**Hand-over after the visit: metal edge wrapping machine**

The buyer is an integrator who is fitting out one customer's terminal line. Operators there wrap tape round small steel plates by hand, and it goes on crooked and lifts. They need a free-standing machine that does the wrapping. The integrator adds the guarding round it. We expect about twenty machines a year, each set up for its own customer.

**The work**
- Plate: mild steel, 25 x 30 x 2 mm. A tab on one 30 mm side, 11 mm long and 14 mm wide, stays bare.
- Tape: 25 mm wide, 0.15 mm thick, on a 76 mm core, in rolls up to 250 mm.
- The tape covers the top, turns down over one 25 mm edge and runs at least 6 mm underneath. It lies within 1 mm of its place.
- An operator lays the plates in by hand. One finished plate every 8 s.

**The site**
- Floor space 1,250 mm wide; it rolls through an 800 mm doorway; 1,450 mm high at most.
- Under 150 kg, so that two people can move it.
- Seated loading, 650 to 850 mm above the floor.
- 220 V, 50 Hz, 500 W; compressed air at 0.5 MPa. Indoors.

**Handling**
- A hand may press with 50 N where plates are loaded, and lean with 100 N on the operator's panel.
- The operator changes the roll without tools.
- After a stop or loss of air, nothing may drop.

**Our side:** the shop mills, turns, cuts and folds sheet, welds, prints plastics and does assembly and wiring. Suppliers cast, forge, mould, extrude, harden, grind and coat, and we buy drives, air units and controls from catalogues.

# The design

## What the wrap asks for

The plate weighs (25 x 30 + 11 x 14) x 2 mm³ x 0.00785 g/mm³ = 14 g, so carrying it is easy. The fold is the hard part: something must pass under the front edge while the top is held. I feed 40 mm of tape: 30 on top, 2 down the edge and about 8 below.

The other load cases are 50 N at the loading place, 100 N on the screen and the air units' own thrust.

## Keeping the underside free

| Choice | Taken | Alternative | Why it loses |
|---|---|---|---|
| Where to fold | In the air, plate held by its bare tab | On the conveyor | A 25 mm belt leaves (30 - 25)/2 = 2.5 mm free under the edge; 6 is needed |
| Loading | Disc with four nests | Straight into the gripper | The operator must keep up with every beat, beside a moving gripper; three nests give 24 s in hand |
| Tape drive | On the moving head | On the fixed frame | A 59 mm stroke would draw tape, against 40 mm fed |
| Frame | Slotted profile | Welded steel | Each customer's changed fittings need new holes |

Work runs from right to left: disc, swivel gripper, tape head, belt, press station, end station, bin. The gripper lifts the plate 4 mm out of its nest, turns 180 degrees, lowers it again and slides 50 mm under the head. There the same 4 mm lift puts the plate against the tape.

A cylinder then advances a 10 mm urethane roller on a sprung 40 mm lever. The roller runs down the pad's nose, round the edge and under the plate. The gripper lets go and the pad carries the plate down to the belt.

## Tape from reel to knife

A 50 mm feed roller drives the tape through a closed channel, 25.4 mm wide, so it can wander 0.2 mm each way. Air jets lift it to a pad with ten 3.5 mm suction holes: 96 mm² x 0.06 MPa = 5.8 N. A slanted blade cuts between pad and anvil.

At mid-stroke the tape runs about level from the underside of the last fixed guide roller to the top of the head's entry roller. The span rises about as far as it falls, so the path round both rollers is equally long, within 1 mm, at both ends of the stroke.

The reel brake is a felt washer under a spring of about 58 N. With friction of 0.3 at a 16.75 mm mean radius it gives 0.29 N m. That is 7.7 N of tape pull at the bare core, the worst case.

## What each axis needs and gets

Air forces are at 0.5 MPa.

| Axis | Needs | Has |
|---|---|---|
| Tape feed | 7.7 N, and about 3 N more to start the reel | 0.55 N m / 25 mm = 22 N; nip 50 N x 19/28 = 34 N, its grip on the tape to be tested |
| Belt | (belt 0.5 N + plates 0.4 N) x 0.4 = 0.4 N | 0.55 N m / 24.25 mm = 23 N |
| Head, 59 mm | about 2.4 kg, 24 N | 132 N, 20 mm bore with 8 mm through rod |
| Knife, 30 mm | cutting force to be tested | 50 N |
| Folder, 40 mm | about 7 N at the roller | 79 N |
| Transfer slide | 1 kg x 1.25 m/s² = 1.3 N | 100 N |
| Swivel | below 0.01 N m | 1 N m |
| Plate gripper | plate 0.14 N; pad and anvil back it against the fold's push | 17 N |
| Press | firm contact | 101 N / (25 x 29 mm) = 0.14 MPa |
| End lift | about 1 kg, 10 N | 101 N |
| Disc | about 0.002 kg m² with the motor's rotor x 15 rad/s² = 0.03 N m | 0.9 N m, limited by the drive |

The disc's servo is far stronger than the load needs. I accept that for a ready-made hollow table with bearings and an encoder.

The pad's middle lies 265 mm in front of the column's axis and 55 mm beside its upper part. At the step where the head plate stands, 12 x 60 mm of the column is left. There 132 N x 265 mm = 35 N m gives 4.9 MPa, and 132 N x 55 mm = 7.3 N m adds 5 MPa sideways, before holes. The column's bending moves the pad by less than 0.1 mm. Dowels locate every joint from deck to head plate, so a head that has been removed returns to its place.

## Pieces for twenty machines a year

No piece justifies a mould or die at this number.

| Pieces | Material | Process and what it asks |
|---|---|---|
| Posts, rails | 6063-T6 profile | Sawn; post cores tapped |
| Deck, 15 mm | 6061-T6 | Routed from tooling plate, then drilled, tapped and pinned for the units that stand on it |
| Station plates, brackets, head parts | 6061-T6 | Milled, four of them anodised dark; inside corners rounded for the cutter |
| Pulleys, hubs, disc | 6061-T6 | Turned |
| Drive and reel shafts | 303 stainless | Turned, bearing seats ground |
| Doors; side and rear panels, covers, bin | 430; 304 stainless | Laser-cut, folded where needed |
| Guides, end stop, press pad | Phenolic laminate | Milled |
| Knife | O1 tool steel | Laser-cut, hardened to 60 HRC, bevel ground |
| Anvil | 6061-T6, PTFE coat | Milled; the sticky side slides on the coat |
| Guide rollers | PTFE | Turned |
| Reel flanges | Acrylic | Laser-cut; nylon washers and no threadlocker, which would craze them |

Cylinders, linear guides, motors, rotary table, belt, casters and controls are bought.

## Air and wiring

Thirteen air axes need thirteen valves; pad vacuum, tape jets and end suction cup need three more. So the manifold has sixteen. On throttles alone the end lift, press, gate, transfer lift and suction slide would sink once the air is gone, so the valve of each carries a pilot check block, which shuts in the air that lifts the slide. Bleed buttons facing the doors let this air out before anyone works on a slide. The gripper would let go without air, so a spring inside keeps it shut. Tubes of 4 mm pass through bushed holes in the deck. Those for the head rise in a conduit, and loops take up its 59 mm stroke.

The controls sit on one plate behind the doors. These have no lock, so the mains gear is finger-safe. The stop button drops the motor contactor and vents the air. A four-core cord, two cores for each channel, leaves the safety relay through the right panel for the guard's switches, which the integrator wires in series with the button; until they are connected and closed, the machine doesn't start.

## Building and servicing it

Frame, floor and controls come first, then the deck with its pins and the head's legs. Next are the transfer unit, the track, the end and press stations, the folder and the disc unit. The head is built on a bench and bolted on last of the stations. Screen, panels and doors close the job.

For a new roll, one wing screw frees the outer flange. Rolls up to 250 mm fit: the flanges measure 270 mm, and the hub 75.8 mm for the 76 mm core.

## Check against the brief

| Target | Verdict |
|---|---|
| One plate in 8 s | To be tested: the moves add up to 6.25 s, leaving 1.75 s for valves and switches |
| 6 mm underneath | To be tested: geometry gives 40 - 30.3 - 2 = 7.7 mm, which leaves 1.7 mm for slip at the nip |
| Tape within 1 mm | To be tested: channel and nest sides allow 0.2 mm each, but the nest is open outward, so the operator must push the plate home |
| 1,250 mm wide | Met: 1,111 mm over side-cover screws and isolator knob |
| 800 mm doorway | Met: 714 mm over hinges and feet |
| 1,450 mm high | Met: 1,310 mm at the reel |
| 150 kg | About 130 kg estimated; to be weighed |
| Loading at 650 to 850 mm | Height met: 726 mm. The closed cabinet leaves no room for knees, so a seated operator's reach has to be worked out together with the guard |
| 220 V, 500 W | Met: 24 V x 10 A + 100 W servo = 340 W of rated output, which draws under 500 W at any efficiency above 340/500 = 68%; supply and drive do better |
| Air at 0.5 MPa | Met for the air axes above, whose forces are at this pressure, except the knife: its cutting force is to be tested |
| 50 N at loading | To be tested: the pedestal's bending lowers the rim by only about 0.05 mm, but the bought table's bearing must take 50 N x 60 mm = 3 N m |
| 100 N on the panel | To be tested: the post sees only 26 MPa with the push at the top edge, but the weld to the screen's back and the post's grip against twisting are unproven |
| Roll change without tools | To be tested: one wing screw frees the roll, but threading the closed channel by hand is still to be tried |
| Nothing drops | Missed: check valves hold the head and the five slides that could sink, and a spring keeps the gripper shut, but a plate held by suction may fall. Before release the buyer must say whether a 14 g plate may fall from pad or cup inside the guard; if not, a way to keep the vacuum without air has to be worked out, which the model doesn't have |

Other trade-offs:
- Tape feed has no encoder, so slip goes unseen. This stays open: if the nip loses more than 1.7 mm in 40, the tape needs a measuring roller with an encoder, which isn't in the model yet.
- The bin holds roughly 80 plates, about ten minutes' work, unless the integrator leads them on.
- The stations are open and push with up to 160 N if the air is set to 0.6 MPa, so the machine must not run without the integrator's guard. The guard's switches belong to the stop button's circuit, so that an open or missing guard stops the motors and vents the air. Before release, how far a hand reaches through the loading opening has to be worked out; the model doesn't have the guard or its opening.

design.py (build123d, millimetres) builds the pieces and their assembly, and ends with product, the parts list, where each made piece names the folder of its shop programs. Its other words: bodies: what moves as one, the first standing still; joins: how the copies of a body hold; joints: a tree, each at 0 in the pose drawn; stops: copies that meet at the end of a range; couples: gears, screws, belts and cables; followers: pushed along until they touch; springs: their two ends; cables: drawn only; order: each copy with the way it comes from, and how far; show: about six seconds of the product at work; yearly: how many are made in a year; spec: the ratings, loads, sizes and flows of such a product; drives: what moves each axis; tools: tool points with their payload; unit: two parts of one bought reducer or screw. Part 1 of 6:

FILE: design.py
"""Metal edge wrapping machine: belt track, two stations, tape head, swivel gripper and disc on a profile cabinet."""

import math
from copy import copy
from functools import cache
from itertools import product as every

from build123d import *


# ================================================================ ways, holes and screws
UP, DOWN, RIGHT, LEFT, REAR, FRONT = (0, 0, 1), (0, 0, -1), (1, 0, 0), (-1, 0, 0), (0, 1, 0), (0, -1, 0)
HERE, CUT = Location(), Mode.SUBTRACT
PITCH = {3: 0.5, 4: 0.7, 5: 0.8, 6: 1, 8: 1.25, 12: 1.75, 16: 1.5, 22: 1.5, 24: 1.5}
CLEARANCE = {3: 3.4, 4: 4.5, 5: 5.5, 6: 6.6, 8: 9}
COUNTERBORE = {3: 6.2, 4: 7.8, 5: 9.5, 6: 11, 8: 14}
LENGTHS = (5, 6, 8, 10, 12, 14, 16, 20, 25, 30, 35, 40, 45, 50, 55, 60)
DRILL_POINT = math.tan(math.radians(20))  # height of a 140 degree point over its radius
LEAD_IN = 0.4
PIN_FIT, JOURNAL_FIT, SEAT_FIT = 0.02, 0.005, 0.01  # a dowel is m6 in a hole reamed this much under; a bearing's turning ring is tight (k5, M6), its standing ring slides (g6, H7)
OVERTRAVEL = 1  # a pad meets the part this far before its cylinder's end, so that the whole air force bears on it


def pm(half, middle=0):
    return (middle - half, middle + half)


def grid(*axes):
    return list(every(*(a if isinstance(a, (tuple, list)) else (a,) for a in axes)))


def ring(radius, count, first=0):
    return [(radius * math.cos(a), radius * math.sin(a)) for a in (math.radians(first + 360 * k / count) for k in range(count))]


def facing(spot, way, across=None):
    """A place at spot, with its z along way and its x along across."""
    return Location(Plane(spot, x_dir=across, z_dir=way))


class Bolts:
    """Like screws through a piece that is thick. Spots lie on the joint face, and way points to the heads.
    into: thickness of a piece that is tapped through; deep: the most thread that a screw may take."""

    def __init__(self, head, d, thick, way, spots, sunk=False, into=None, deep=None):
        self.head, self.d, self.thick, self.into = head, d, thick, into
        self.sunk = d + 0.5 if sunk is True else float(sunk)
        self.grip = thick - self.sunk
        self.length = max(n for n in LENGTHS if n - self.grip <= (deep or min(into or 2 * d, 2 * d)) + 0.01)
        self.thread = math.ceil(2 * (self.length - self.grip + 1.5 * PITCH[d])) / 2
        self.seats = [facing(spot, way) for spot in spots]

    def on(self, *places):
        other = copy(self)
        other.seats = [place * own for place in places for own in self.seats]
        return other

    def only(self, *numbers):
        other = copy(self)
        other.seats = [self.seats[k] for k in numbers]
        return other


def caps(*a, **k):
    return Bolts("Cap", *a, **k)


def buttons(*a, **k):
    return Bolts("Button", *a, **k)


def flats(*a, **k):
    return Bolts("Countersunk", *a, **k)


def outline(points):
    """A sketch through corners (u, v), or (u, v, radius) where they are rounded."""
    with BuildSketch() as shape:
        Polygon(*[p[:2] for p in points], align=None)
        for u, v, radius in (p for p in points if len(p) == 3):
            fillet(shape.vertices().sort_by_distance((u, v, 0))[0], radius)
    return shape.sketch


def oblong(u, v, radius=0):
    return [(a, b, radius) if radius else (a, b) for a, b in ((u[0], v[0]), (u[1], v[0]), (u[1], v[1]), (u[0], v[1]))]


def prism(axis, points, span, mode=Mode.ADD):
    """Extrudes an outline along an axis: (y, z) corners for X, (x, z) for Y, (x, y) for Z."""
    plane, way = {"X": (Plane.YZ.offset(span[0]), RIGHT), "Y": (Plane.XZ.offset(-span[0]), REAR), "Z": (Plane.XY.offset(span[0]), UP)}[axis]
    extrude([face.moved(plane.location) for face in outline(points).faces()], span[1] - span[0], dir=way, mode=mode)


def block(x, y, z, mode=Mode.ADD):
    with Locations((min(x), min(y), min(z))):
        Box(abs(x[1] - x[0]), abs(y[1] - y[0]), abs(z[1] - z[0]), align=Align.MIN, mode=mode)


def turned(profile, places=(HERE,), mode=Mode.ADD):
    """Revolves (radius, z) corners about the z of each place."""
    section = Face(Wire.make_polygon([(r, 0, z) for r, z in profile]))
    with Locations(*places):
        add(Solid.revolve(section, 360, Axis.Z), mode=mode)


def rod(d, length, way, spots, mode=Mode.ADD):
    with Locations(*[facing(spot, way) for spot in spots]):
        Cylinder(d / 2, length, align=(Align.CENTER, Align.CENTER, Align.MIN), mode=mode)


def hexagon(across_flats, z, mode=Mode.ADD):
    prism("Z", ring(across_flats / math.sqrt(3), 6, 30), z, mode)


def stepped(start, steps, bore=0, edge=LEAD_IN, lead=0):
    """The profile of a round piece with (diameter, end) steps along z; its outer corners are chamfered by edge, and its bore by lead."""
    corners, z = [(bore / 2 + lead, start)], start
    for k, (d, end) in enumerate(steps):
        before, after = steps[k - 1][0] if k else 0, steps[k + 1][0] if k + 1 < len(steps) else 0
        corners += [(d / 2 - edge, z), (d / 2, z + edge)] if d > before and edge else [(d / 2, z)]
        corners += [(d / 2, end - edge), (d / 2 - edge, end)] if d > after and edge else [(d / 2, end)]
        z = end
    return corners + [(bore / 2 + lead, z)] + ([(bore / 2, z - lead), (bore / 2, start + lead)] if lead else [])


def bearing_seat(d, depth, way, spot, lead=0.3):
    """A seat with a lead-in at its mouth."""
    turned([(0, 0), (d / 2 + lead, 0), (d / 2, lead), (d / 2, depth), (0, depth)], [facing(spot, way)], CUT)


def ream(pin, way, spots, tight=False, through=0):
    """Dowel holes with a lead-in, from spots on the joint face. A blind one takes half the pin, and is drilled deeper than it is reamed."""
    r, pilot, depth = (pin[0] + (-PIN_FIT if tight else PIN_FIT)) / 2, pin[0] / 2 - 0.1, through or pin[1] / 2 + 1
    end = [(0, depth)] if through else [(pilot, depth), (pilot, depth + 0.5), (0, depth + 0.5 + pilot * DRILL_POINT)]
    turned([(0, 0), (r + LEAD_IN, 0), (r, LEAD_IN), (r, depth), *end], [facing(spot, way) for spot in spots], CUT)


def drill(*sets):
    """Clearance holes, with their counterbores or countersinks."""
    for b in sets:
        r, top = CLEARANCE[b.d] / 2, b.thick
        if b.head == "Countersunk":
            mouth = [(r, top - (1.12 * b.d - r)), (1.12 * b.d, top)]
        else:
            mouth = [(r, b.grip), (COUNTERBORE[b.d] / 2, b.grip), (COUNTERBORE[b.d] / 2, top)] if b.sunk else [(r, top)]
        turned([(0, 0), (r, 0), *mouth, (0, top)], b.seats, CUT)


def tap(*sets):
    """Tapped holes; a blind one is drilled deeper than its thread."""
    for b in sets:
        r, core, floor = b.d / 2, (b.d - PITCH[b.d]) / 2, b.thread + math.ceil(4 * PITCH[b.d]) / 2
        end = [(r, -b.into), (0, -b.into)] if b.into else [(r, -b.thread), (core, -b.thread), (core, -floor), (0, -floor - core * DRILL_POINT)]
        turned([(0, 0), (r, 0), *end], b.seats, CUT)


def passage(port, depth):
    """An M5 port, with its core hole drilled on to that depth."""
    r, core, tapped = PORT / 2, (PORT - PITCH[PORT]) / 2, PORT_DEPTH + 1
    turned([(0, 0), (r, 0), (r, -tapped), (core, -tapped), (core, -depth), (0, -depth - core * DRILL_POINT)], [port], CUT)


def point(place, spot=(0, 0, 0)):
    return [round(v, 3) + 0.0 for v in (place * Pos(*spot)).position]


def heading(place, way=UP):
    return [round(v, 5) + 0.0 for v in (place * Pos(*way)).position - place.position]


def thread(d, start, end, male=False, pitch=None):
    return {"male": male, "d": d, "pitch": pitch or PITCH[d], "from": list(start), "to": list(end)}


def threads(*sets):
    return [thread(b.d, point(place), point(place, (0, 0, -(b.into or b.thread)))) for b in sets for place in b.seats]


# ================================================================ bought air units
PORT, PORT_DEPTH, PISTON, NOSE_WALL, REED = 5, 4, 6, 5, (3, 14)  # M5 ports; a reed switch is 3 square and 14 long


class AirUnit:
    """A guided cylinder. It pushes along +z, its end plate's face is z = 0 when drawn in, and it is mounted on y = 0."""

    def __init__(self, bore, stroke, width, height, length, plate, screw, rods, rod_d, holes, table=0):
        self.bore, self.stroke, self.width, self.height, self.plate, self.screw = bore, stroke, width, height, plate, screw
        self.rods, self.rod_d, self.holes, self.table = rods, rod_d, holes, table
        self.nose, self.tail = -plate - 0.5, -plate - 0.5 - length
        self.port_y = height / 2 - (3 if table else 0)
        self.port_z = (self.nose - 7, self.tail + 7)
        self.mount_z = (self.nose - 14, self.tail + 14) if table else (self.nose - 9, self.tail + 9)
        self.newtons = round(0.5 * len(rods) * math.pi * bore**2 / 4)  # at 0.5 MPa

    def mounting(self, plate_t):
        """A slide table is screwed from behind, a twin-rod cylinder through its body."""
        if self.table:
            return caps(self.screw, plate_t, FRONT, grid(pm(self.width / 2 - self.screw - 0.5), 0, self.mount_z), sunk=True)
        return caps(self.screw, self.height, REAR, grid(0, 0, self.mount_z), sunk=5, into=plate_t)

    def tooling(self, thick, sunk=False, screws=caps):
        return screws(self.screw, thick, UP, grid(pm(self.holes[0]), self.holes[1], 0), sunk=sunk, into=self.plate)

    def groove(self, side):
        """The middle of a switch groove, as (x, y)."""
        return (side * (self.width - REED[0]) / 2, self.height - 3.5) if self.table else (side * (self.width / 2 - 3), self.height - REED[0] / 2)

    def switches(self):
        """Where its two reed switches start: each lies over the piston at one end of the stroke."""
        out = self.nose - NOSE_WALL - (PISTON + REED[1]) / 2
        return [(*self.groove(1), out - self.stroke), (*self.groove(-1), out)]


LONG_SLIDE = AirUnit(16, 30, 35, 22, 76, 8, 4, (0,), 6, (9, 18), table=8)
SHORT_SLIDE = AirUnit(16, 30, 35, 22, 50, 8, 4, (0,), 6, (9, 18), table=8)
WIPER_SLIDE = AirUnit(10, 30, 22, 16, 52, 6, 3, (0,), 4, (6, 14), table=6)
CROSS_SLIDE = AirUnit(10, 60, 42, 17, 88, 6, 3, pm(9), 6, (16, 8.5), table=6)  # its table runs on a ball guide, which takes the arm's moments
FOLD_TWIN = AirUnit(10, 40, 42, 17, 86, 6, 3, pm(9), 6, (4, 8.5))
LOCATE_TWIN = AirUnit(8, 10, 32, 25, 40, 5, 3, pm(7), 4, (12, 12.5))
CUT_TWIN = AirUnit(8, 30, 40, 20, 56, 5, 3, pm(10), 4, (4, 10))
THROTTLE_OUT = (18, 0, 8.5)  # mouth of an elbow

# ================================================================ cabinet (floor at z = 0, front at y = 0)
WIDTH, DEPTH = 1020, 700
PROFILE, POST, CORNER_R = 40, 75, 35
FRAME_Z = (100, 520)
DECK_T = 15
DECK_Z = FRAME_Z[1] + DECK_T
SLOT_W, SLOT_LIP, SLOT_DEPTH, CORE_D = 8.2, 4, 12.2, 6.8  # 40 series profile, 8 mm slot
HALF = PROFILE / 2
OPEN_X, OPEN_Z = WIDTH / 2 - POST, (FRAME_Z[0] + PROFILE, FRAME_Z[1] - PROFILE)
MID_Z, POST_L = sum(FRAME_Z) / 2, FRAME_Z[1] - FRAME_Z[0]
LONG_L, SHORT_L, CROSS_L = 2 * OPEN_X, DEPTH - 2 * POST, WIDTH - 2 * PROFILE
RAIL_Z = (FRAME_Z[0] + HALF, FRAME_Z[1] - HALF)
CROSS_Y = (335, 515)  # cross members under the deck, clear of the control gear
CORES = [(POST - HALF, HALF), (HALF, POST - HALF)]  # in a post, from its outer corner
CORNERS = [Pos(-WIDTH / 2, 0), Pos(WIDTH / 2, 0) * Rot(0, 0, 90), Pos(WIDTH / 2, DEPTH) * Rot(0, 0, 180), Pos(-WIDTH / 2, DEPTH) * Rot(0, 0, 270)]
NUT_REACH = SLOT_DEPTH - 0.7  # how far a screw may go into a slot
FOOT_PLATE, FOOT_PLATE_T, FOOT_AT, FOOT_LIFT = (186, 130), 8, (35, 35), 8
CASTER_AT, CASTER_PLATE, CASTER_HOLES, WHEEL, TRAIL = (149, 50), (72, 78), (28, 31), (65, 36), 20
CASTER_H = FRAME_Z[0] - FOOT_PLATE_T
FOOT_PLATES = [Pos(sx * WIDTH / 2, y, FRAME_Z[0] - FOOT_PLATE_T / 2) * Rot(180 * (y > 0), 180 * (sx > 0), 0) for sx in (-1, 1) for y in (0, DEPTH)]
FOOT_NUTS = [(92, HALF), (HALF, 112)]
SHEET_T, FLOOR_T, BACK_T, PANEL_GAP = 1.2, 1.5, 3, 1
GUSSET, GUSSET_OUT, PANEL_HOLE = 36, 18, 12  # corner blocks that carry the panels
PANEL_H = OPEN_Z[1] - OPEN_Z[0]
PANEL_IN = HALF - GUSSET_OUT
LEFT_PANEL = facing((-WIDTH / 2 + PANEL_IN, DEPTH / 2, MID_Z), LEFT, FRONT)
RIGHT_PANEL = facing((WIDTH / 2 - PANEL_IN, DEPTH / 2, MID_Z), RIGHT, REAR)
REAR_PANEL = facing((0, DEPTH - PANEL_IN, MID_Z), REAR, LEFT)
ISOLATOR_AT, AIR_VALVE_AT, MAINS_AT, GUARD_CORD_AT, BUSH_D = (-220, 122), (220, 126), (180, -100), (180, -50), 30
VENT_SLOT, VENTS = (60, 6), grid((-300, -220, 220, 300), (60, 76, 92, 108, -108, -92, -76, -60))  # in the rear panel
DOOR_W, DOOR_H, DOOR_D, DOOR_GAP = 431.5, 336, 15, 1.5
DOORS = [facing((s * (DOOR_GAP + DOOR_W / 2), 0, MID_Z), FRONT, (-s, 0, 0)) for s in (-1, 1)]  # x toward the free edge
HINGE, HINGE_T, HINGE_HOLES, HINGE_Z = 44, 5, (16, 14), 125
HINGE_X = DOOR_GAP + DOOR_W / 2 - (WIDTH / 2 - CORES[0][0] - HINGE_HOLES[0])
HINGES = [Pos(HINGE_X, y) for y in pm(HINGE_Z)]
HANDLE_X, HANDLE, HANDLE_CUT = 148, (39, 102), (33, 94)
CLINCH = {4: (5.4, 7.9), 5: (6.4, 8.7)}  # shank and body of a self-clinching nut
CATCHES = [Pos(x, HALF, OPEN_Z[1]) for x in pm(40)]
COVER_D, SIDE_COVER, HEAD_COVER = 38, (50, 236), (75, 155)
SIDE_COVER_AT = facing((-WIDTH / 2, 121, DECK_Z + 50), LEFT, FRONT)


def from_corners(spots, z):
    return [(*point(place, (*spot, 0))[:2], z) for place in FOOT_PLATES for spot in spots]


def panel_bolts(length):
    return buttons(5, SHEET_T, UP, grid(pm(length / 2 - PANEL_HOLE), pm(PANEL_H / 2 - PANEL_HOLE), 0))


TOP_NUTS = grid(pm(200), (HALF, DEPTH - HALF), FRAME_Z[1]) + grid(pm(WIDTH / 2 - HALF), pm(140, DEPTH / 2), FRAME_Z[1])
CROSS_NUTS = grid(pm(420), CROSS_Y, FRAME_Z[1])
POST_TOP = flats(8, DECK_T, UP, from_corners(CORES, FRAME_Z[1]))
RAIL_TOP = flats(8, DECK_T, UP, TOP_NUTS, deep=NUT_REACH)
CROSS_TOP = flats(8, DECK_T, UP, CROSS_NUTS, deep=NUT_REACH)
POST_BOTTOM = buttons(8, FOOT_PLATE_T, DOWN, from_corners(CORES, FRAME_Z[0]))
RAIL_BOTTOM = buttons(8, FOOT_PLATE_T, DOWN, from_corners(FOOT_NUTS, FRAME_Z[0]), deep=NUT_REACH)
CASTER_BOLTS = buttons(6, 4, DOWN, grid(pm(CASTER_HOLES[0]), pm(CASTER_HOLES[1]), CASTER_H), into=FOOT_PLATE_T, deep=7)
FLOOR_HOLE = (80, 100)
FLOOR_BOLTS = buttons(5, FLOOR_T, UP, from_corners([FLOOR_HOLE], FRAME_Z[0]), into=FOOT_PLATE_T, deep=7)
BEARER, BEARER_L, BEARERS = (25, 3), WIDTH - HALF, [Pos(0, y, FRAME_Z[0]) * Rot(180, 0, 0) for y in pm(150, DEPTH / 2)]  # steel angles under the floor
BEARER_BOLTS = buttons(6, BEARER[1], UP, grid(pm(WIDTH / 2 - HALF), 0, 0), deep=NUT_REACH)
FLOOR_VENTS, DRAIN_AT, DRAIN = grid(285, list(range(545, 640, 15))), (-445, 250), (6, 10)  # under the servo drive; tube and hole for the filter's water
HINGE_POST = flats(5, HINGE_T, UP, grid(-HINGE_HOLES[0], pm(HINGE_HOLES[1]), 0), deep=NUT_REACH)
HINGE_DOOR = flats(5, HINGE_T, UP, grid(HINGE_HOLES[0], pm(HINGE_HOLES[1]), 0), deep=5)
CATCH_BOLTS = caps(5, 5, DOWN, grid(pm(18), 0, 0), deep=NUT_REACH)
SWITCH_BOLTS = buttons(4, SHEET_T, DOWN, grid(pm(18), pm(18), SHEET_T))
SIDE_COVER_BOLTS = buttons(5, COVER_D, UP, grid(pm(11), -50 - DECK_T / 2, 0))
HEAD_COVER_BOLTS = buttons(5, COVER_D, UP, grid(-14, pm(60), 0), into=12)  # the lower one has a knob
AIR_UNIT, AIR_UNIT_W, AIR_UNIT_LUG = facing((-WIDTH / 2 + PANEL_IN, 280, 300), RIGHT, REAR), 130, 8  # inside the left panel, by the door and away from the mains
AIR_UNIT_BOLTS = buttons(4, SHEET_T, DOWN, grid(pm(AIR_UNIT_W / 2 + 6), 0, 0), into=AIR_UNIT_LUG)

# ================================================================ controls, on a plate behind the doors
BACK_PLATE = (840, 410)
BACK = facing((0, DEPTH - PROFILE - BACK_T, MID_Z), FRONT, RIGHT)  # x right, y up, z out of the plate
BACK_BOLTS = buttons(6, BACK_T, UP, grid(pm(400), pm(RAIL_Z[1] - MID_Z), -BACK_T), deep=NUT_REACH)
DIN_Y, DIN_L, DUCT_Y, DUCT_W, DUCT_H, DUCT_PITCH = 105, 780, 0, 40, 60, 20  # top-hat rail EN 60715, 35 x 7.5
DIN_BOLTS = buttons(4, 1, UP, grid((-370, 0, 370), DIN_Y, 0), deep=7)
DUCT_BOLTS = buttons(4, 2, UP, grid((-370, 10, 370), DUCT_Y, 0), deep=7)
ON_RAIL = {  # x, width, height, depth
    "Breaker": (340, 54, 82, 70), "Mains filter": (280, 52, 90, 62), "Contactor": (220, 54, 78, 86), "Safety relay": (160, 48, 100, 112),
    "Power supply": (90, 64, 124, 113), "Fuse block": (30, 32, 72, 58), "PLC": (-80, 180, 90, 75), "Terminal strip": (-280, 210, 60, 48)}
ON_PLATE = {"Servo drive": ((300,), 60, 140, 130), "Stepper driver": ((100, -60), 112, 76, 34)}
LOW_ROW_Y, LUG_T = -50, 3  # top of the lower row; thickness of its lugs


def lug_bolts(name):
    _, width, height, _ = ON_PLATE[name]
    return buttons(4, LUG_T, UP, grid(pm(width / 2 + 6), -height / 2, 0), deep=7)


CONTROL_NUTS = DIN_BOLTS.seats + DUCT_BOLTS.seats + [seat for name in ON_PLATE for x in ON_PLATE[name][0] for seat in lug_bolts(name).on(Pos(x, LOW_ROW_Y)).seats]
EARTH_BOLT, EARTH_STUD = buttons(5, 1, UP, [(0, 0, 0)], deep=7), (6.5, 1, 8)  # a stud's foot: diameter and height; its top
MAIN_EARTH, DECK_EARTH = Pos(385, -150), facing((-330, 605, FRAME_Z[1]), DOWN, REAR)
VALVES, VALVE_PITCH = 16, 19
MANIFOLD = Pos(-40, 250, FRAME_Z[0] + FLOOR_T)
MANIFOLD_L, MANIFOLD_H, VALVE_H = VALVES * VALVE_PITCH + 30, 24, 28
HELD, CHECK_H = (0, 2, 4, 5, 14), 22  # valves of end lift, suction slide, press, gate and transfer lift, in the order of the tubes; height of their check blocks
MANIFOLD_BOLTS = caps(4, MANIFOLD_H, UP, grid(pm(MANIFOLD_L / 2 - 7), pm(20), 0), deep=6)

# ================================================================ track (x from the cabinet's middle, y from the working line, z from the deck)
LINE_Y = 190
DECK = Pos(0, LINE_Y, DECK_Z)
BLANK_X, BLANK_Y, BLANK_T = 25, 30, 2  # the part: a mild steel terminal plate, taped over its top and round its whole front edge
TAB_L, TAB_W, LANE = 11, 14, BLANK_Y / 2 + 0.5  # the bare tab on its right, by which it is gripped; half the width of its lane
TRACK_X, TRACK_Z, TRACK_IN, SIDE_T = (-455, 108), (83, 142), 33, 10
TRACK_OUT = TRACK_IN + SIDE_T
PULLEY_X, PULLEY_Z, PULLEY_D, PULLEY_W, BELT_T, BELT_W = (-427, 74), 112, 47, 28, 1.5, 25  # belt and pulleys
CROWN = 0.3  # the outer thirds of a pulley fall by this, and the belt centres itself
BELT_TOP = PULLEY_Z + PULLEY_D / 2 + BELT_T
BELT_L = 1145  # inside, as bought: it runs stretched
AXLE_D, AXLE_SLOT, FLAT = 8, (62, 91), 0.5
BEARINGS = {"698": (8, 11.5, 19, 6), "6902": (15, 19.2, 28, 7)}  # bore, inner ring, outside, width
TRACK_BEARING = BEARINGS["698"]
TRACK_JOURNAL, TRACK_SEAT, IDLER_JOURNAL, IDLER_SEAT = AXLE_D + JOURNAL_FIT, TRACK_BEARING[2] + SEAT_FIT, AXLE_D - SEAT_FIT, TRACK_BEARING[2] - SEAT_FIT
PULLEY_BORE, END_FLOAT = 10, 0.3  # shaft and idler float by this between the side plates, so that no bearing is squeezed
SHOULDER = TRACK_IN - END_FLOAT / 2
LEG_X, LEG_W, LEG_T, LEG_H, PLATE_T = (-214, -38), 40, 12, 100, 12
LEGS = {side: [Pos(x, 0) * Rot(0, 0, 90 + 90 * side) for x in LEG_X] for side in (-1, 1)}
BED_X, BED_T, BED_Z, BED_SCREWS_X = (-402, 38), 12, 129, (-352, -270, -70, 20)
SPACER_X, SPACER_Z, SPACER_T, SPACER_SCREWS_Z = (-366, 25), (91, 118), 14, (97, 111)
HEAD_X, MID_X, END_X, SWIVEL_X, DISC_X = 70, -166, -444, 193, 317  # parts run from the disc at the right to the bin at the left
GUIDE, GUIDE_LEAD, GUIDE_X = (40, 6), (10, 5), (-313, 0)  # length and thickness; the lead-in at each end
GUIDES = {side: [Pos(x, 0, TRACK_Z[1] - GUIDE[1]) * Rot(0, 0, 90 + 90 * side) for x in GUIDE_X + (MID_X,) * (side > 0)]
          + [Pos(GUIDE_X[1], 0, TRACK_Z[0] + GUIDE[1]) * Rot(0, 180, 90 + 90 * side)] for side in (-1, 1)}
STEPPER, STEPPER_L, STEPPER_HOLES, STEPPER_PILOT, STEPPER_FLANGE, STEPPER_SHAFT = 56.4, 45, 47.14, 38.1, 5, 21  # NEMA 23
MOUNT_L, COUPLING = 38, (20, 25)  # motor mount and coupling behind the track
DRIVE = facing((PULLEY_X[0], 0, PULLEY_Z), REAR, RIGHT)
IDLER = facing((PULLEY_X[1], 0, PULLEY_Z), REAR, RIGHT)
TRACK_MOTOR = facing((PULLEY_X[0], TRACK_OUT + MOUNT_L, PULLEY_Z), FRONT, RIGHT)
DRIVE_SHAFT = (-TRACK_OUT + 1, TRACK_OUT + 15)
NOTCH_X, NOTCH_Z = (BED_X[1], 100), 126  # the rear plate is cut down for anvil and knife guard
STOP_X, LEDGE = NOTCH_X[1], (10, 2, 0.3)  # a ledge under the part's tab, clear of the belt at full take-up: length, thickness, and its top below the belt's
PICK_X, SKIM = -391, 0.6  # where the part waits for the cup; stop fingers stand this far over the belt
RELIEF_Z, SPARE_HOLES = 86, [(-372, 128), (-72, 116), (-72, 99)]  # in the front plate: a shallow notch in its lower edge, and M4 holes for other tooling
FENCE_X, FENCE_Z, FENCE_POST = (-429, -389), 171, (8, 196)
CHUTE_X, CHUTE_W, CHUTE_L, CHUTE_SIDE, CHUTE_SLOPE, CHUTE_TAB, CHUTE_T, LIP_T = -401, 49, 52, 12, 28, 13, 2, 4
CHUTE = Pos(CHUTE_X, -TRACK_IN - CHUTE_TAB, TRACK_Z[1] - CHUTE_T)  # centre of the bend
BIN, BIN_AT = (73, 100, 58), Pos(-388.5, 58, DECK_Z)
FIBRES = [facing((x, TRACK_OUT, BELT_TOP + 1), REAR) for x in (PICK_X + 5, MID_X + 28, HEAD_X - 42)]  # they see a part at the cup, coming to the press, and leaving the head
HANGER_X, SHORT_HANGER_X, HANGER_Z, HANGER_T, AMPLIFIER = (-328, -288), (-85, -60), (18, 100), 6, (24, 12, 32)
HANGERS = [Pos(sum(x) / 2, TRACK_OUT) for x in (HANGER_X, SHORT_HANGER_X)]
DOWEL, SMALL_DOWEL = (6, 20), (3, 12)  # each station stands on a round pin and a diamond pin


def stepper_bolts(under, into):
    return caps(4, STEPPER_FLANGE + under, DOWN, grid(pm(STEPPER_HOLES / 2), pm(STEPPER_HOLES / 2), under), into=into)


def on_deck(thick, spots):
    """Station feet take M6 screws."""
    return caps(6, thick, UP, spots, sunk=True, into=DECK_T)


LEG_TOP = caps(5, LEG_T, FRONT, grid(pm(11), -TRACK_OUT, 92), sunk=True, into=SIDE_T)
LEG_BOTTOM = caps(4, LEG_T, FRONT, grid(pm(11), -TRACK_OUT, PLATE_T / 2), sunk=True)
TRACK_FOOT = on_deck(PLATE_T, grid((-180, -72), pm(22), 0))
TRACK_DOWELS = [(-160, -30, 0), (-92, 30, 0)]
BED_BOLTS = {s: caps(4, SIDE_T, (0, s, 0), grid(BED_SCREWS_X, s * TRACK_IN, BED_Z), sunk=True) for s in (-1, 1)}
SPACER_BOLTS = {s: caps(4, SIDE_T, (0, s, 0), grid(0, s * TRACK_IN, SPACER_SCREWS_Z), sunk=True) for s in (-1, 1)}
SPACERS = [Pos(x, 0) for x in SPACER_X]
GUIDE_BOLTS = buttons(3, GUIDE[1], UP, grid(pm(11), -TRACK_OUT + SIDE_T / 2, 0))
TENSION = {s: caps(4, TRACK_X[1] - PULLEY_X[1] - AXLE_D / 2, RIGHT, [(PULLEY_X[1] + AXLE_D / 2, s * (TRACK_OUT - SIDE_T / 2), PULLEY_Z)], deep=10) for s in (-1, 1)}
STOP_BOLTS = {s: buttons(3, SIDE_T, (0, s, 0), grid(STOP_X + 4, s * TRACK_IN, (130, 137))) for s in (-1, 1)}
TRACK_MOTOR_BOLTS = stepper_bolts(MOUNT_L, SIDE_T)
FENCE_BOLTS = caps(4, FENCE_Z - TRACK_Z[1], UP, grid((-411, -395), TRACK_OUT - SIDE_T / 2, TRACK_Z[1]), sunk=True)
CHUTE_BOLTS = buttons(3, CHUTE_T + LIP_T, UP, grid(pm(12, CHUTE_X), -TRACK_OUT + SIDE_T / 2, TRACK_Z[1]))
HANGER_BOLTS = caps(4, HANGER_T, REAR, grid(pm(7), 0, 93), into=SIDE_T)
AMPLIFIER_BOLTS = caps(3, AMPLIFIER[1], REAR, grid(pm(7), HANGER_T, 60), into=HANGER_T)

# ================================================================ end station (origin on the deck, under the upright's right face)
END = DECK * Pos(END_X, -135)
END_FOOT_X, END_FOOT_W, END_UPRIGHT_W, END_UPRIGHT_H, RIB_T = (-48, 2), 80, 40, 184, 10
END_RIB = [(END_FOOT_X[0], PLATE_T), (-PLATE_T, PLATE_T), (-PLATE_T, 87), (-17, 87), (END_FOOT_X[0], 36)]
LIFT_TOP, CROSS_BASE_T, CROSS_Z, CROSS_X, CROSS_REAR = 217, 5, 243.5, -6, 58
END_LIFT = facing((0, 0, LIFT_TOP - LONG_SLIDE.stroke), UP, FRONT)
END_LIFT_OUT = END_LIFT * Pos(0, 0, LONG_SLIDE.stroke)
CROSS_FACE = CROSS_REAR - CROSS_SLIDE.nose
END_CROSS = facing((CROSS_X, CROSS_FACE, CROSS_Z), REAR, UP)
TILT, TILT_Y, TILT_T, WIPER_FACE, WEB_X = 25, 99, 8, (32, 215), (-12, -4)
WIPER = Pos(WIPER_FACE[0], TILT_Y, WIPER_FACE[1]) * Rot(0, -TILT, 0) * facing((0, 0, 0), DOWN, RIGHT)
WIPER_OUT = Vector(heading(WIPER)) * WIPER_SLIDE.stroke
CUP_D, CUP_H, CUP_GIVE = 12, 4.5, 0.5  # a flat suction cup in the pad's sole; only its lip gives as the slides end their strokes
WIPER_PAD_Z = BELT_TOP + BLANK_T + CUP_H - CUP_GIVE + LONG_SLIDE.stroke - WIPER_OUT.Z
CUP = WIPER.inverse() * facing((PICK_X - END_X - WIPER_OUT.X, LINE_Y - END.position.Y - CROSS_SLIDE.stroke, WIPER_PAD_Z), DOWN, RIGHT)  # on the wiper's slider
WIPER_PAD_Y, CUP_WAY = (9, 31), 10
CUP_PORT = facing((point(CUP, (0, 0, -CUP_WAY))[0], WIPER_PAD_Y[1], point(CUP, (0, 0, -CUP_WAY))[2]), REAR, DOWN)
END_FOOT = on_deck(PLATE_T, grid(-28, pm(28), 0))
END_DOWELS = grid(-41, pm(15), 0)
END_UPRIGHT = caps(6, PLATE_T, DOWN, grid(-PLATE_T / 2, pm(13), PLATE_T), sunk=True)
END_RIB_FOOT = caps(5, PLATE_T, DOWN, [(-34, 0, PLATE_T)], sunk=True)
END_RIB_BACK = caps(5, PLATE_T, RIGHT, [(-PLATE_T, 0, 50)], sunk=True)
END_LIFT_BOLTS = LONG_SLIDE.mounting(PLATE_T)
CROSS_BRACKET_BOLTS = LONG_SLIDE.tooling(CROSS_BASE_T, screws=flats)
END_CROSS_BOLTS = CROSS_SLIDE.mounting(PLATE_T + CROSS_X)
REACH_BOLTS = CROSS_SLIDE.tooling(6)
TILT_BOLTS = caps(4, TILT_T, REAR, grid(sum(WEB_X) / 2, TILT_Y, pm(12, CROSS_Z)), sunk=True)
WIPER_BOLTS = WIPER_SLIDE.mounting(TILT_T)
WIPER_PAD_BOLTS = WIPER_SLIDE.tooling(24, sunk=17)

# ================================================================ middle station (origin on the deck, under the press)
MID = DECK * Pos(MID_X, 0)
MID_UPRIGHT_X, MID_TOP, ARM_Z, ARM_Y = (44, 90), 280, 239, 15
PRESS_FACE, PAD_SIZE, PAD_Z = 223.5, 30, 201
PRESS_FOOT_Z = BELT_TOP + BLANK_T - OVERTRAVEL + SHORT_SLIDE.stroke
PRESS = facing((0, ARM_Y, PRESS_FACE), DOWN, RIGHT)
GATE_T, GATE_FACE, ADAPTER_T = 8, 164.5, 7
GATE = facing((0, -TRACK_OUT - GATE_T, GATE_FACE), UP, LEFT)
LOCATE_FACE, LOCATOR_X, LOCATOR_Y, TOE_H = -42.5, 21, (-32.5, -28.5), 4
TOE_Y, STOP_FINGER = -LANE - LOCATE_TWIN.stroke, (-PAD_SIZE / 2 - 0.6, -10)  # the toe closes the lane at its stroke's end; the finger's face and tip
LOCATE = facing((0, LOCATE_FACE, GATE_FACE + ADAPTER_T), REAR, LEFT)
MID_UPRIGHT = caps(5, PLATE_T, FRONT, grid((53, 82), -TRACK_OUT, (97, 116)), sunk=True, into=SIDE_T)
ARM_BOLTS = caps(4, PLATE_T, FRONT, [(x, -TRACK_OUT, z) for x, z in ((50, 273), (50, 245), (67, 260), (83, 260))], sunk=True)
PRESS_BOLTS = SHORT_SLIDE.mounting(PLATE_T)
PRESS_PAD_BOLTS = SHORT_SLIDE.tooling(PRESS_FACE - PRESS_FOOT_Z, sunk=22)
GATE_BRACKET = caps(5, GATE_T, FRONT, [(x, -TRACK_OUT, z) for x, z in ((-32, 120), (32, 120), (0, 95))], sunk=4, into=SIDE_T)
GATE_BOLTS = SHORT_SLIDE.mounting(GATE_T)
GATE_ADAPTER_BOLTS = SHORT_SLIDE.tooling(ADAPTER_T, sunk=True)
LOCATE_BOLTS = LOCATE_TWIN.mounting(ADAPTER_T)
LOCATOR_BOLTS = LOCATE_TWIN.tooling(LOCATOR_Y[1] - LOCATE_FACE, sunk=7)

# ================================================================ tape head (origin on the deck, under the tamp pad)
HEAD = DECK * Pos(HEAD_X, 0)
HEAD_STROKE, TAPE_W, TAPE_T = 59, BLANK_X, 0.15
TAPE_Z = BELT_TOP + BLANK_T - OVERTRAVEL + HEAD_STROKE  # underside of the pad, raised
STAND_X, STAND_Y, STAND_LEG, STAND_Z = (-80, 70), (225, 305), 25, (90, 110, 132)
COLUMN_X, COLUMN_Y, COLUMN_TOP = (-61, -25), (235, 295), 400
MAIN_X, MAIN_Y, MAIN_Z = (-49, -37), (24, 295), (280, 480)
REEL_Y, REEL_Z, REEL_D, FLANGE_T, REEL_GAP, CORE, ROLL_D = 160, 640, 270, 5, TAPE_W + 1, 76, 104  # for a 76 mm core, rolls to 250
REEL = facing((0, REEL_Y, REEL_Z), RIGHT, REAR)
REEL_ARM_W, REEL_ARM_R, REEL_ARM_Z = 50, 35, 400
HOUSING_Z, HOUSING_D, HOUSING_LIP = (-85, -72), (44, 63, 36), 2  # left end and flange; body, flange, spigot
REEL_BEARING = BEARINGS["6902"]
REEL_JOURNAL = REEL_BEARING[0] + JOURNAL_FIT
FELT_T, BRAKE_D, BRAKE_T, KEY = 2, 54, 9, (4, 12)
BRAKE_Z = HOUSING_Z[0] - FELT_T - BRAKE_T
BRAKE_SPRING = dict(wire=3, outer=22, active_coils=6, free_length=46, fitted_length=43, ends="closed")
REEL_SHAFT_D, REEL_STUD_D, REEL_SHAFT_Z, REEL_THREAD_END = 20, 12, (-158, 80), -134
HUB_D, HUB_Z, COLLAR_D, COLLAR_END, FLANGE_BCD = 45, -37, 48, 48, (60, 37)
CORE_RING, CORE_GROOVE = (70, 3.5), (1, 5.7)  # an O-ring in a groove of the hub, squeezed 14% by the core, ties the roll to the brake
FLANGE_WASHER = (4.3, 12, 1)  # under these screws go 0.3 N m and no threadlocker, which would craze the acrylic
ROLLER_D, ROLLER_PIN = 20, (8, 55)  # guide rollers on shoulder screws
FEED_D, FEED_W, FEED_Y = 50, 26, 80  # feed roller, nip and knife behind the pad
FEED_Z, WEB_Y = TAPE_Z + FEED_D / 2, FEED_Y + FEED_D / 2
GUIDE_AT, ROLLER_TAB = ((92, 455), (217, 252)), 14
ENTRY_AT = (WEB_Y + TAPE_T + ROLLER_D / 2, 262)  # on the carriage: the span to it rises as far as it falls, so the stroke draws no tape
GUIDE_ROLLERS = [facing((0, *spot), RIGHT, REAR) for spot in GUIDE_AT]
FACE_Y, FACE_X, FACE_Z = (14, MAIN_Y[0]), 45, (344, 400)
NOSE_Z, NOSE_W, NOSE_NUT = (315, 325), 40, (22, 29, 7)  # the nut's thread, flats and height
CYLINDER_TOP, CYLINDER_D, CYLINDER_ROD, ROD_TOP, SLEEVE = 477, 22, 8, 609, (21, 52)  # 20 mm bore, nose M22 x 1.5
CYLINDER_PORTS = [facing((0, -13, NOSE_Z[1] + 11), FRONT, (-0.5, 0, 0.87)), facing((0, -13, CYLINDER_TOP - 11), FRONT, LEFT)]
HEAD_RAIL_Y, HEAD_RAIL_Z, HEAD_BLOCKS_Z = 48, (280, 450), (364, 412)  # 15 mm miniature rail
CHEEK_IN, LEFT_CHEEK_T, RIGHT_CHEEK_T = 14, 7, 6
LEFT_OUT, RIGHT_OUT = -CHEEK_IN - LEFT_CHEEK_T, CHEEK_IN + RIGHT_CHEEK_T
BAR_Z, BAR_FRONT, CHEEK_Y, CHEEK_BOTTOM = (261, 280), -20, (48, 138), 180
KNIFE_Y, KNIFE_T, KNIFE_X, KNIFE_TIP, KNIFE_SLANT = LANE - 0.2, 1.5, (-16, -4), TAPE_Z - 1.5, 35  # it cuts between pad and anvil, so the piece stays where it was fed
TAMP_Y, TAMP_REAR, PAD_T, PAD_LEAD = (-BLANK_Y / 2, KNIFE_Y - KNIFE_T - 0.5), 11.5, 6, 1
VACUUM_PORT = facing((-CHEEK_IN, 5, 226), LEFT, (0, -0.5, 0.866))
SUCTION_D, SUCTION_X, CHAMBER = 3.5, 8.5, (5, 1.5)  # two rows of holes; width and depth of the channels over them
SUCTION = grid(pm(SUCTION_X), [-11 + 4.5 * k for k in range(5)])  # 96 mm2: 5.8 N at -60 kPa, for a part of 0.14 N
ANVIL_Y, ANVIL_Z, EAR_Y, EAR_X = (LANE, FEED_Y - 10), (187, TAPE_Z - 0.25), (26, 44), 26
CHANNEL, TAPE_GUIDE_T = (TAPE_W + 0.4, 0.5), 3  # closed all round from 12 mm past the nip to the knife; its roof lies 0.25 below the pad
MOUTH, MOUTH_SLOPE = 1.2, 30  # height and angle of the lead-in at the roof's rear edge
BLOW_PORT = facing((-CHEEK_IN, LANE + 6, ANVIL_Z[0] + 4.5), LEFT, (0, 1, 1))
JET_D, JET_RISE = 1, 20  # three jets blow the tape up against the pad as it is fed
JETS = [Pos(x, *point(BLOW_PORT)[1:]) * Rot(90 - JET_RISE, 0, 0) for x in (-6, 1, 8)]
GUARD_X, GUARD_Y, GUARD_Z, GUARD_WALL = (CHEEK_IN + 0.5, 29), (TAB_W / 2 + 1.5, EAR_Y[1]), (KNIFE_TIP - 0.5, 228), 2.5
FEED_MOTOR = facing((RIGHT_OUT, FEED_Y, FEED_Z), LEFT, REAR)
PINCH_D, PINCH_W, PIVOT_Y, YOKE_Z, SPRING_Y, SPACER_BAR_Z = 16, 21, 108, (183, 194), 127, (212, 236)
SPRING_Z = (YOKE_Z[1] - 4, SPACER_BAR_Z[0] + 8)  # floors of the spring's pockets
PINCH_Z = TAPE_Z - PINCH_D / 2
PINCH_SPRING = dict(wire=1.4, outer=12, active_coils=9, free_length=44, fitted_length=SPRING_Z[1] - SPRING_Z[0], ends="closed")  # 50 N, 34 N at the nip
CUTTER_Y = 36
CUTTER = facing((LEFT_OUT, CUTTER_Y, BAR_Z[0]), RIGHT, FRONT)
PLUNGER_AT, BUMPER_X, BUMPER = (32, 314), 32, (16, 14)
STOP_BLOCK = ((RIGHT_OUT, 48), (18, 50), (249, 284))  # meets the bumper at the top of the stroke
BUMPER_AT = Pos(BUMPER_X, PLUNGER_AT[0], STOP_BLOCK[2][1] + BUMPER[1])
HEAD_COVER_AT = facing((MAIN_X[0], 90, 362), LEFT, FRONT)
TAPE_SENSOR = facing((MAIN_X[0], 106, 402), LEFT)  # tape-break sensor, in front of the span between the guide rollers
SENSOR_SLEEVE, SENSOR_REACH = 2.5, 45  # its sleeve reaches over the tape, and looks sideways at the backing
CHECK_PORTS = [facing((30, 50, z), RIGHT, way) for z, way in ((455, REAR), (423, FRONT))]
PILOT_PORT = facing((23, 50, 466), UP, REAR)  # air for the down stroke opens the check valve here
EJECTOR_Y, JUNCTION_Y, EJECTOR_Z = (62, 76), (80, 96), (355, 425)  # under the head cover
FOLD_X, FOLD_FACE, FOLD_Z, FOLD_YOKE_T = -7, -50, (121, 148, 157), 5
FOLDER = facing((FOLD_X, FOLD_FACE, FOLD_Z[2]), REAR, LEFT)
# As the folder advances, a roller on a trailing lever runs down the pad's nose, round the part's edge and 8 mm under it
FOLD_ROLLER, FOLD_PIVOT, LEVER_X, LEVER_L, LEVER_RISE, LEVER_SWING, PIVOT_PIN = (10, 28), (-11, 172), (-25.5, -15.5), 40, 50, 28, (6, 10)
LEVER = Pos(0, *FOLD_PIVOT)
FOLD_ROLLER_AT = (-LEVER_L * math.cos(math.radians(LEVER_RISE)), LEVER_L * math.sin(math.radians(LEVER_RISE)))  # from the pivot, as are heel, tail and spring
HEEL, LEVER_TAIL, FOLD_SPRING_Y, FOLD_SPRING_Z, SEAT_Z = (-24, 1.5), (-6, -15), -18, (-19, 3.5), (-24, -10)
FOLD_SPRING = dict(wire=0.7, outer=7, active_coils=11, free_length=30, fitted_length=FOLD_SPRING_Z[1] - FOLD_SPRING_Z[0], ends="closed")  # 4 N at the nose, 7 N under the part

STAND_BOLTS = caps(8, DECK_T, DOWN, grid(0, pm(25, sum(STAND_Y) / 2), 0))
STAND_LEGS = [Pos(x, 0) for x in STAND_X]
# Every joint from the deck to the head plate is pinned
LEG_DOWELS = {z: grid(STAND_X, sum(STAND_Y) / 2, z) for z in (0, STAND_Z[0])}
SADDLE_DOWELS = grid((-15, 88), sum(STAND_Y) / 2, STAND_Z[1])
COLUMN_DOWELS = [(COLUMN_X[0] + 6, COLUMN_Y[0] + 6, STAND_Z[2]), (COLUMN_X[1] - 6, COLUMN_Y[1] - 6, STAND_Z[2])]
MAIN_DOWEL = (MAIN_X[0], sum(COLUMN_Y) / 2, 340)
BRIDGE_BOLTS = caps(8, STAND_Z[1] - STAND_Z[0], UP, grid(0, pm(25, sum(STAND_Y) / 2), STAND_Z[0]), sunk=True)
SADDLE_BOLTS = caps(6, STAND_Z[2] - STAND_Z[1], UP, grid((-8, 45), pm(26, sum(STAND_Y) / 2), STAND_Z[1]), sunk=True, into=STAND_Z[1] - STAND_Z[0])
COLUMN_BOLTS = caps(8, STAND_Z[2] - STAND_Z[1], DOWN, grid(sum(COLUMN_X) / 2, pm(18, sum(COLUMN_Y) / 2), STAND_Z[2]), sunk=True)
MAIN_BOLTS = caps(6, PLATE_T, RIGHT, grid(MAIN_X[0], pm(18, sum(COLUMN_Y) / 2), (300, 380)), sunk=True, into=PLATE_T)
REEL_ARM_BOLTS = caps(6, PLATE_T, LEFT, grid(MAIN_X[0], pm(14, REEL_Y), (415, 465)), sunk=True, into=PLATE_T)
HOUSING_BOLTS = caps(4, COLUMN_X[0] - HOUSING_Z[1], DOWN, [(*p, COLUMN_X[0]) for p in ring(26.5, 4, 45)], into=PLATE_T)
INNER_FLANGE_BOLTS = buttons(4, FLANGE_T + FLANGE_WASHER[2], DOWN, [(*p, -REEL_GAP / 2) for p in ring(FLANGE_BCD[0] / 2, 4)], deep=6)
OUTER_FLANGE_BOLTS = buttons(4, FLANGE_T + FLANGE_WASHER[2], DOWN, [(*p, REEL_GAP / 2 + FLANGE_T) for p in ring(FLANGE_BCD[1] / 2, 3, 90)], deep=6)
HUB_SCREW = facing((0, REEL_SHAFT_D / 2 - FLAT, -29), REAR)
THUMB_SCREW = facing((0, REEL_SHAFT_D / 2 - FLAT, COLLAR_END - 7), REAR)
COLLAR_HOLE = facing((0, 0, 30), (-1, -1, 0))  # tapped for a second screw
FACE_SCREWS_Z, FACE_SLOT = (372, 393), 7  # these four screws stand in slots
FACE_BOLTS = caps(5, FACE_Y[1] - FACE_Y[0], FRONT, grid(sum(MAIN_X) / 2, FACE_Y[1], FACE_SCREWS_Z), sunk=True)
NOSE_BOLTS = caps(4, NOSE_Z[1] - NOSE_Z[0], DOWN, grid(pm(13), sum(FACE_Y) / 2, NOSE_Z[1]), sunk=True)
VALVE_POST_BOLTS = caps(5, FACE_Y[1] - FACE_Y[0], FRONT, grid(24, FACE_Y[1], FACE_SCREWS_Z), sunk=True, into=16)
KNOB_BOLTS = caps(4, FACE_Y[1] - FACE_Y[0], FRONT, grid(39.5, FACE_Y[1], (360, 384)), sunk=True, into=16)
CHECK_BOLTS = caps(3, 20, REAR, grid(22, 40, (434, 444)), sunk=True)
HEAD_RAIL_BOLTS = caps(3, 10, RIGHT, grid(MAIN_X[1], HEAD_RAIL_Y, [HEAD_RAIL_Z[0] + 5 + 40 * k for k in range(5)]), sunk=4.5, into=PLATE_T)
HEAD_BLOCK_BOLTS = caps(3, LEFT_CHEEK_T, RIGHT, grid(LEFT_OUT, pm(12.5, HEAD_RAIL_Y), pm(10)), sunk=2, deep=3)  # MGN15 blocks are tapped M3 x 4
HEAD_BLOCKS = [Pos(0, 0, z) for z in HEAD_BLOCKS_Z]
CHEEK_T = {-1: LEFT_CHEEK_T, 1: RIGHT_CHEEK_T}
TAMP_BOLTS = {s: caps(4, t, (s, 0, 0), grid(s * CHEEK_IN, (-13, 5), sum(BAR_Z) / 2), deep=6) for s, t in CHEEK_T.items()}
TAMP_DOWELS = [(-CHEEK_IN, -16, BAR_Z[0] + 3.5), (-CHEEK_IN, 8, BAR_Z[1] - 3.5)]  # pad and anvil are both pinned to the left cheek
ANVIL_DOWELS = grid(-CHEEK_IN, (51.5, 66.5), ANVIL_Z[0] + 5.5)
BAR_BOLTS = {s: caps(4, t, (s, 0, 0), grid(s * CHEEK_IN, pm(5, SPRING_Y), SPACER_BAR_Z[1] - 7), deep=7) for s, t in CHEEK_T.items()}
PAD_BOLTS = caps(3, PAD_T, DOWN, grid(0, (-10, 6.5), TAPE_Z + PAD_T), sunk=True)
FEED_MOTOR_BOLTS = stepper_bolts(0, RIGHT_CHEEK_T)
ANVIL_BOLTS = caps(3, LEFT_CHEEK_T, LEFT, grid(-CHEEK_IN, (56, 62), ANVIL_Z[0] + 3), deep=5)
GUARD_BOLTS = caps(3, GUARD_Z[1] - ANVIL_Z[1], UP, grid(21, pm(4, sum(EAR_Y) / 2), ANVIL_Z[1]), sunk=12, into=ANVIL_Z[1] - ANVIL_Z[0])
CUTTER_BRACKET_BOLTS = caps(4, LEFT_CHEEK_T, RIGHT, grid(LEFT_OUT, (23, 49), BAR_Z[0] + 6))
CUTTER_BOLTS = CUT_TWIN.mounting(PLATE_T)
HOLDER_BOLTS = CUT_TWIN.tooling(KNIFE_X[1] - LEFT_OUT, sunk=10)
KNIFE_BOLTS = buttons(3, KNIFE_T, FRONT, grid(sum(KNIFE_X) / 2, KNIFE_Y, (210, 219)), into=8)
STOP_BLOCK_BOLTS = caps(4, STOP_BLOCK[0][1] - RIGHT_OUT, RIGHT, grid(RIGHT_OUT, (25, 43), sum(BAR_Z) / 2), sunk=9, into=RIGHT_CHEEK_T)
BUMPER_STUD = caps(4, 0, DOWN, [point(BUMPER_AT)], deep=6)
EJECTOR_BOLTS, JUNCTION_BOLTS = (caps(3, 16, LEFT, grid(MAIN_X[0], sum(y) / 2, pm(20, sum(EJECTOR_Z) / 2)), into=PLATE_T) for y in (EJECTOR_Y, JUNCTION_Y))
FOLD_BRACKET_BOLTS = caps(5, PLATE_T, FRONT, grid(pm(15, FOLD_X), -TRACK_OUT, 128), sunk=True, into=SIDE_T)
FOLD_BASE_BOLTS = caps(4, FOLD_Z[2] - FOLD_Z[1], UP, grid(pm(5.5, FOLD_X), -TRACK_OUT - PLATE_T / 2, FOLD_Z[1]), sunk=True)
FOLDER_BOLTS = FOLD_TWIN.mounting(FOLD_Z[2] - FOLD_Z[1])
FOLD_YOKE_BOLTS = FOLD_TWIN.tooling(FOLD_YOKE_T)

# ================================================================ transfer unit (origin on the deck, on the swivel's axis)
SWIVEL = DECK * Pos(SWIVEL_X, 0)
SLIDE_STROKE, LIFT_STROKE, JAW_STROKE = 50, 4, 2  # the lift takes the part out of its nest, and puts it up against the tape
BASE_X, BASE_Y, BASE_H = (-100, 35), (-65, 56), 20
RAIL_Y, RAIL_W, RAIL_H, BLOCK_X, BLOCK_L, BLOCK_W, SEAL_L = 38, 15, 12.5, 2, 57, 34, 10  # 15 mm low profile rail
CARRIAGE_X, CARRIAGE_Y, CARRIAGE_Z = (-35, 34), (-25, 86), (44, 54)

END_PLATE_T, END_PLATE_Y, END_PLATE_H = 8, (-70, 90), 58
PUSH_Y, PUSH_Z, PUSH_D, PUSH_L, LUG_X = 72, 34, 18, 96, (-6, 6)  # 16 mm bore, nose M16 x 1.5
PUSH_NUT, PUSH_JOINT = (16, 22, 6), (14, 18)  # the nut's thread, flats and height; the floating joint's diameter and length
PUSH = facing((BASE_X[1] + END_PLATE_T, PUSH_Y, PUSH_Z), RIGHT, REAR)
PUSH_PORTS = [facing((0, 10, z), REAR, UP) for z in (10, PUSH_L - 8)]
DAMPER_AT, DAMPER_THREAD = (PUSH_Y, PUSH_Z), (8, 1)  # in line with the rod: it meets the lug
BOSS_D, ROTARY_W, ROTARY_Z, HUB_TOP, LIFT_PISTON = 35, 38, (70, 163), 171.5, (130, 150)
GRIP_Z = TAPE_Z - BLANK_T / 2 - LIFT_STROKE  # lifted, the finger pads give by the tape's thickness
GRIPPER_X, GRIPPER_W, GRIPPER_H, JAW_X, FINGER_TIP, FINGER_T, JAW_T = (-18, 19), 16, 23, (25, 39), 56, 3.5, 6.5
GRIP = Pos(0, 0, GRIP_Z)
JAWS = [GRIP, GRIP * Rot(180, 0, 0)]
FINGER_W, FINGER_PAD = 12, (10, 1)  # length and thickness of a rubber pad
FINGER_Z = (BLANK_T - OVERTRAVEL) / 2 + JAW_STROKE + FINGER_PAD[1]
ROTARY_REEDS = [(x, (ROTARY_W - REED[0]) / 2, z) for x, z in ((-14, 104), (-8, 110), (8, 133), (14, 133 + LIFT_STROKE))]  # both ends of the swivel and of the lift
GRIPPER_REEDS = [facing((x, (GRIPPER_W - REED[0]) / 2, z), RIGHT) for x, z in ((-6, 5), (-2, -5))]  # open, and shut on a part
ROTARY_PORTS = [facing((-ROTARY_W / 2, y, 152), LEFT, DOWN) for y in pm(8)]
ROTARY_LIFT_PORTS = [facing((0, ROTARY_W / 2, z), REAR, (1, 0, -1)) for z in (126, 154)]
GRIPPER_PORTS = [facing((x, 0, GRIPPER_H / 2), UP, way) for x, way in ((-11, LEFT), (0, (-0.28, 0.96, 0)))]
BASE_BOLTS = on_deck(BASE_H, grid((-85, 18), (-50, 10), 0))
BASE_DOWELS = [(-65, -50, 0), (-2, 10, 0)]
RAIL_BOLTS = caps(4, RAIL_H, UP, [(-92 + 60 * k, RAIL_Y, BASE_H) for k in range(3)], sunk=5.5)
BLOCK_BOLTS = caps(4, CARRIAGE_Z[1] - CARRIAGE_Z[0], UP, grid(pm(13, BLOCK_X), pm(13, RAIL_Y), CARRIAGE_Z[0]), sunk=True, deep=5)
END_PLATE_BOLTS = caps(5, END_PLATE_T, RIGHT, grid(BASE_X[1], (-35, -10, 24), BASE_H / 2))
BUFFER_BOLTS = caps(4, END_PLATE_T, LEFT, grid(BASE_X[0], (20, 48), BASE_H / 2 - 3))
LUG_BOLTS = caps(4, CARRIAGE_Z[1] - CARRIAGE_Z[0], UP, grid(0, pm(8, PUSH_Y), CARRIAGE_Z[0]), sunk=True)
ROTARY_BOLTS = caps(4, ROTARY_Z[0] - CARRIAGE_Z[0], DOWN, grid(pm(8), pm(8), ROTARY_Z[0]), sunk=6)
GRIP_ADAPTER_BOLTS = caps(3, GRIP_Z - GRIPPER_H / 2 - HUB_TOP, UP, grid(0, pm(12.5), HUB_TOP), sunk=True)
GRIPPER_BOLTS = caps(3, GRIP_Z - GRIPPER_H / 2 - HUB_TOP, DOWN, grid((-10, 8), 0, GRIP_Z - GRIPPER_H / 2), sunk=True)
FINGER_BOLTS = buttons(3, JAW_T, UP, grid((29.5, 35.5), 0, FINGER_Z + FINGER_T), into=FINGER_T)

# ================================================================ disc unit (origin on the deck, on the disc's axis)
DISC = DECK * Pos(DISC_X, 0)
DISC_D, DISC_Z, DISC_HUB_D, DISC_PILOT, MAGNET, MAGNET_GAP = 120, (185.5, 193.5), 62, 20, (6, 3), 0.8
# Four nests, loaded by hand with the tab outward; a magnet under each holds the steel part down
NEST_R, NEST_Z, NEST_PLAY, NEST_TURN = DISC_X + HEAD_X + SLIDE_STROKE - 2 * SWIVEL_X, GRIP_Z - BLANK_T / 2, 0.2, 45
NESTS = [Rot(0, 0, NEST_TURN + 90 * k) * Pos(NEST_R, 0, NEST_Z) for k in range(4)]
PEDESTAL_X, PEDESTAL_W, PEDESTAL_FOOT, SHELF_X, SHELF_Z = (1, 11), 100, (-46, 110), (-49, 20), (138, 147)
TABLE_W, TABLE_TOP, TABLE_BORE, OUTPUT_TOP, TABLE_RATIO = 66, 170, 28, 172, 10  # hollow rotary table, 60 frame
SERVO_X, SERVO_W, SERVO_Z, GEAR_TOP = 47, 40, (5, 102), 160  # 40 mm servo: 46 mm bolt circle, 30 mm pilot, 8 mm shaft
SERVO = Pos(SERVO_X, 0, SERVO_Z[1])
DISC_RIB = [(0, 0), (0, 46), (-22, 46), (-44, 6), (-44, 0)]
DISC_RIBS = [Pos(PEDESTAL_X[0], y, z) * Rot(turn, 0, 0) for z, turn in ((PLATE_T, 0), (SHELF_Z[0], 180)) for y in pm(40)]
FLAG_R, FLAG, FLAG_T = 58, (25, 14, 14), 1.5
FLAG_AT = Pos(-FLAG_R, 0, DISC_Z[0])
PEDESTAL_BOLTS = on_deck(PLATE_T, grid(-28, pm(22), 0))
PEDESTAL_DOWELS = grid((-38, -14), 0, 0)
PEDESTAL_LOW = caps(5, PLATE_T, DOWN, grid(sum(PEDESTAL_X) / 2 - 0.5, pm(20), PLATE_T), sunk=True)
PEDESTAL_HIGH = caps(5, SHELF_Z[1] - SHELF_Z[0], UP, grid(sum(PEDESTAL_X) / 2 - 0.5, pm(15), SHELF_Z[0]), sunk=True)
RIB_BACK = caps(4, PEDESTAL_X[1] - PEDESTAL_X[0], RIGHT, [(0, 0, 34)], sunk=True)
RIB_LOW = caps(4, PLATE_T, DOWN, [(-22, 0, 0)], sunk=True)
RIB_HIGH = caps(4, SHELF_Z[1] - SHELF_Z[0], DOWN, [(-22, 0, 0)], sunk=True)
TABLE_BOLTS = caps(4, TABLE_TOP - SHELF_Z[1], UP, grid((-27, 14), pm(28), SHELF_Z[1]), sunk=True, into=SHELF_Z[1] - SHELF_Z[0])
SERVO_BOLTS = caps(4, 5, DOWN, [(*p, 0) for p in ring(23, 2, 45)])
DISC_BOLTS = caps(4, DISC_Z[1] - OUTPUT_TOP, UP, [(*p, OUTPUT_TOP) for p in ring(20, 4, 45)], sunk=True)
FLAG_BOLTS = buttons(3, FLAG_T, DOWN, grid(20, pm(3.5), 0), into=DISC_Z[1] - DISC_Z[0])
FORK_BOLTS = caps(3, 4, UP, grid(FLAG_R, pm(9.5), GEAR_TOP), deep=4)
NEST_SENSOR_Z = (116, 150, 160)  # it looks up at the tab in the front nest
NEST_SENSOR_BOLTS = caps(3, 19, FRONT, grid(sum(PEDESTAL_X) / 2, -PEDESTAL_W / 2, (121, 131)), sunk=True)

# ================================================================ screen (x right, y up its face, z out of its face)
SCREEN_POST = DECK * Pos(-306, 240)
POST_D, POST_WALL, SOCKET, SOCKET_Z = 40, 2, (80, 54), (6, 21, 66)
BOX, BOX_T, BOX_BACK_T, LEAN, YAW = (230, 216, 72), 1.5, 3, 35, 8
POST_TOP_Z, POST_ON_BOX = 477, (0, -20)
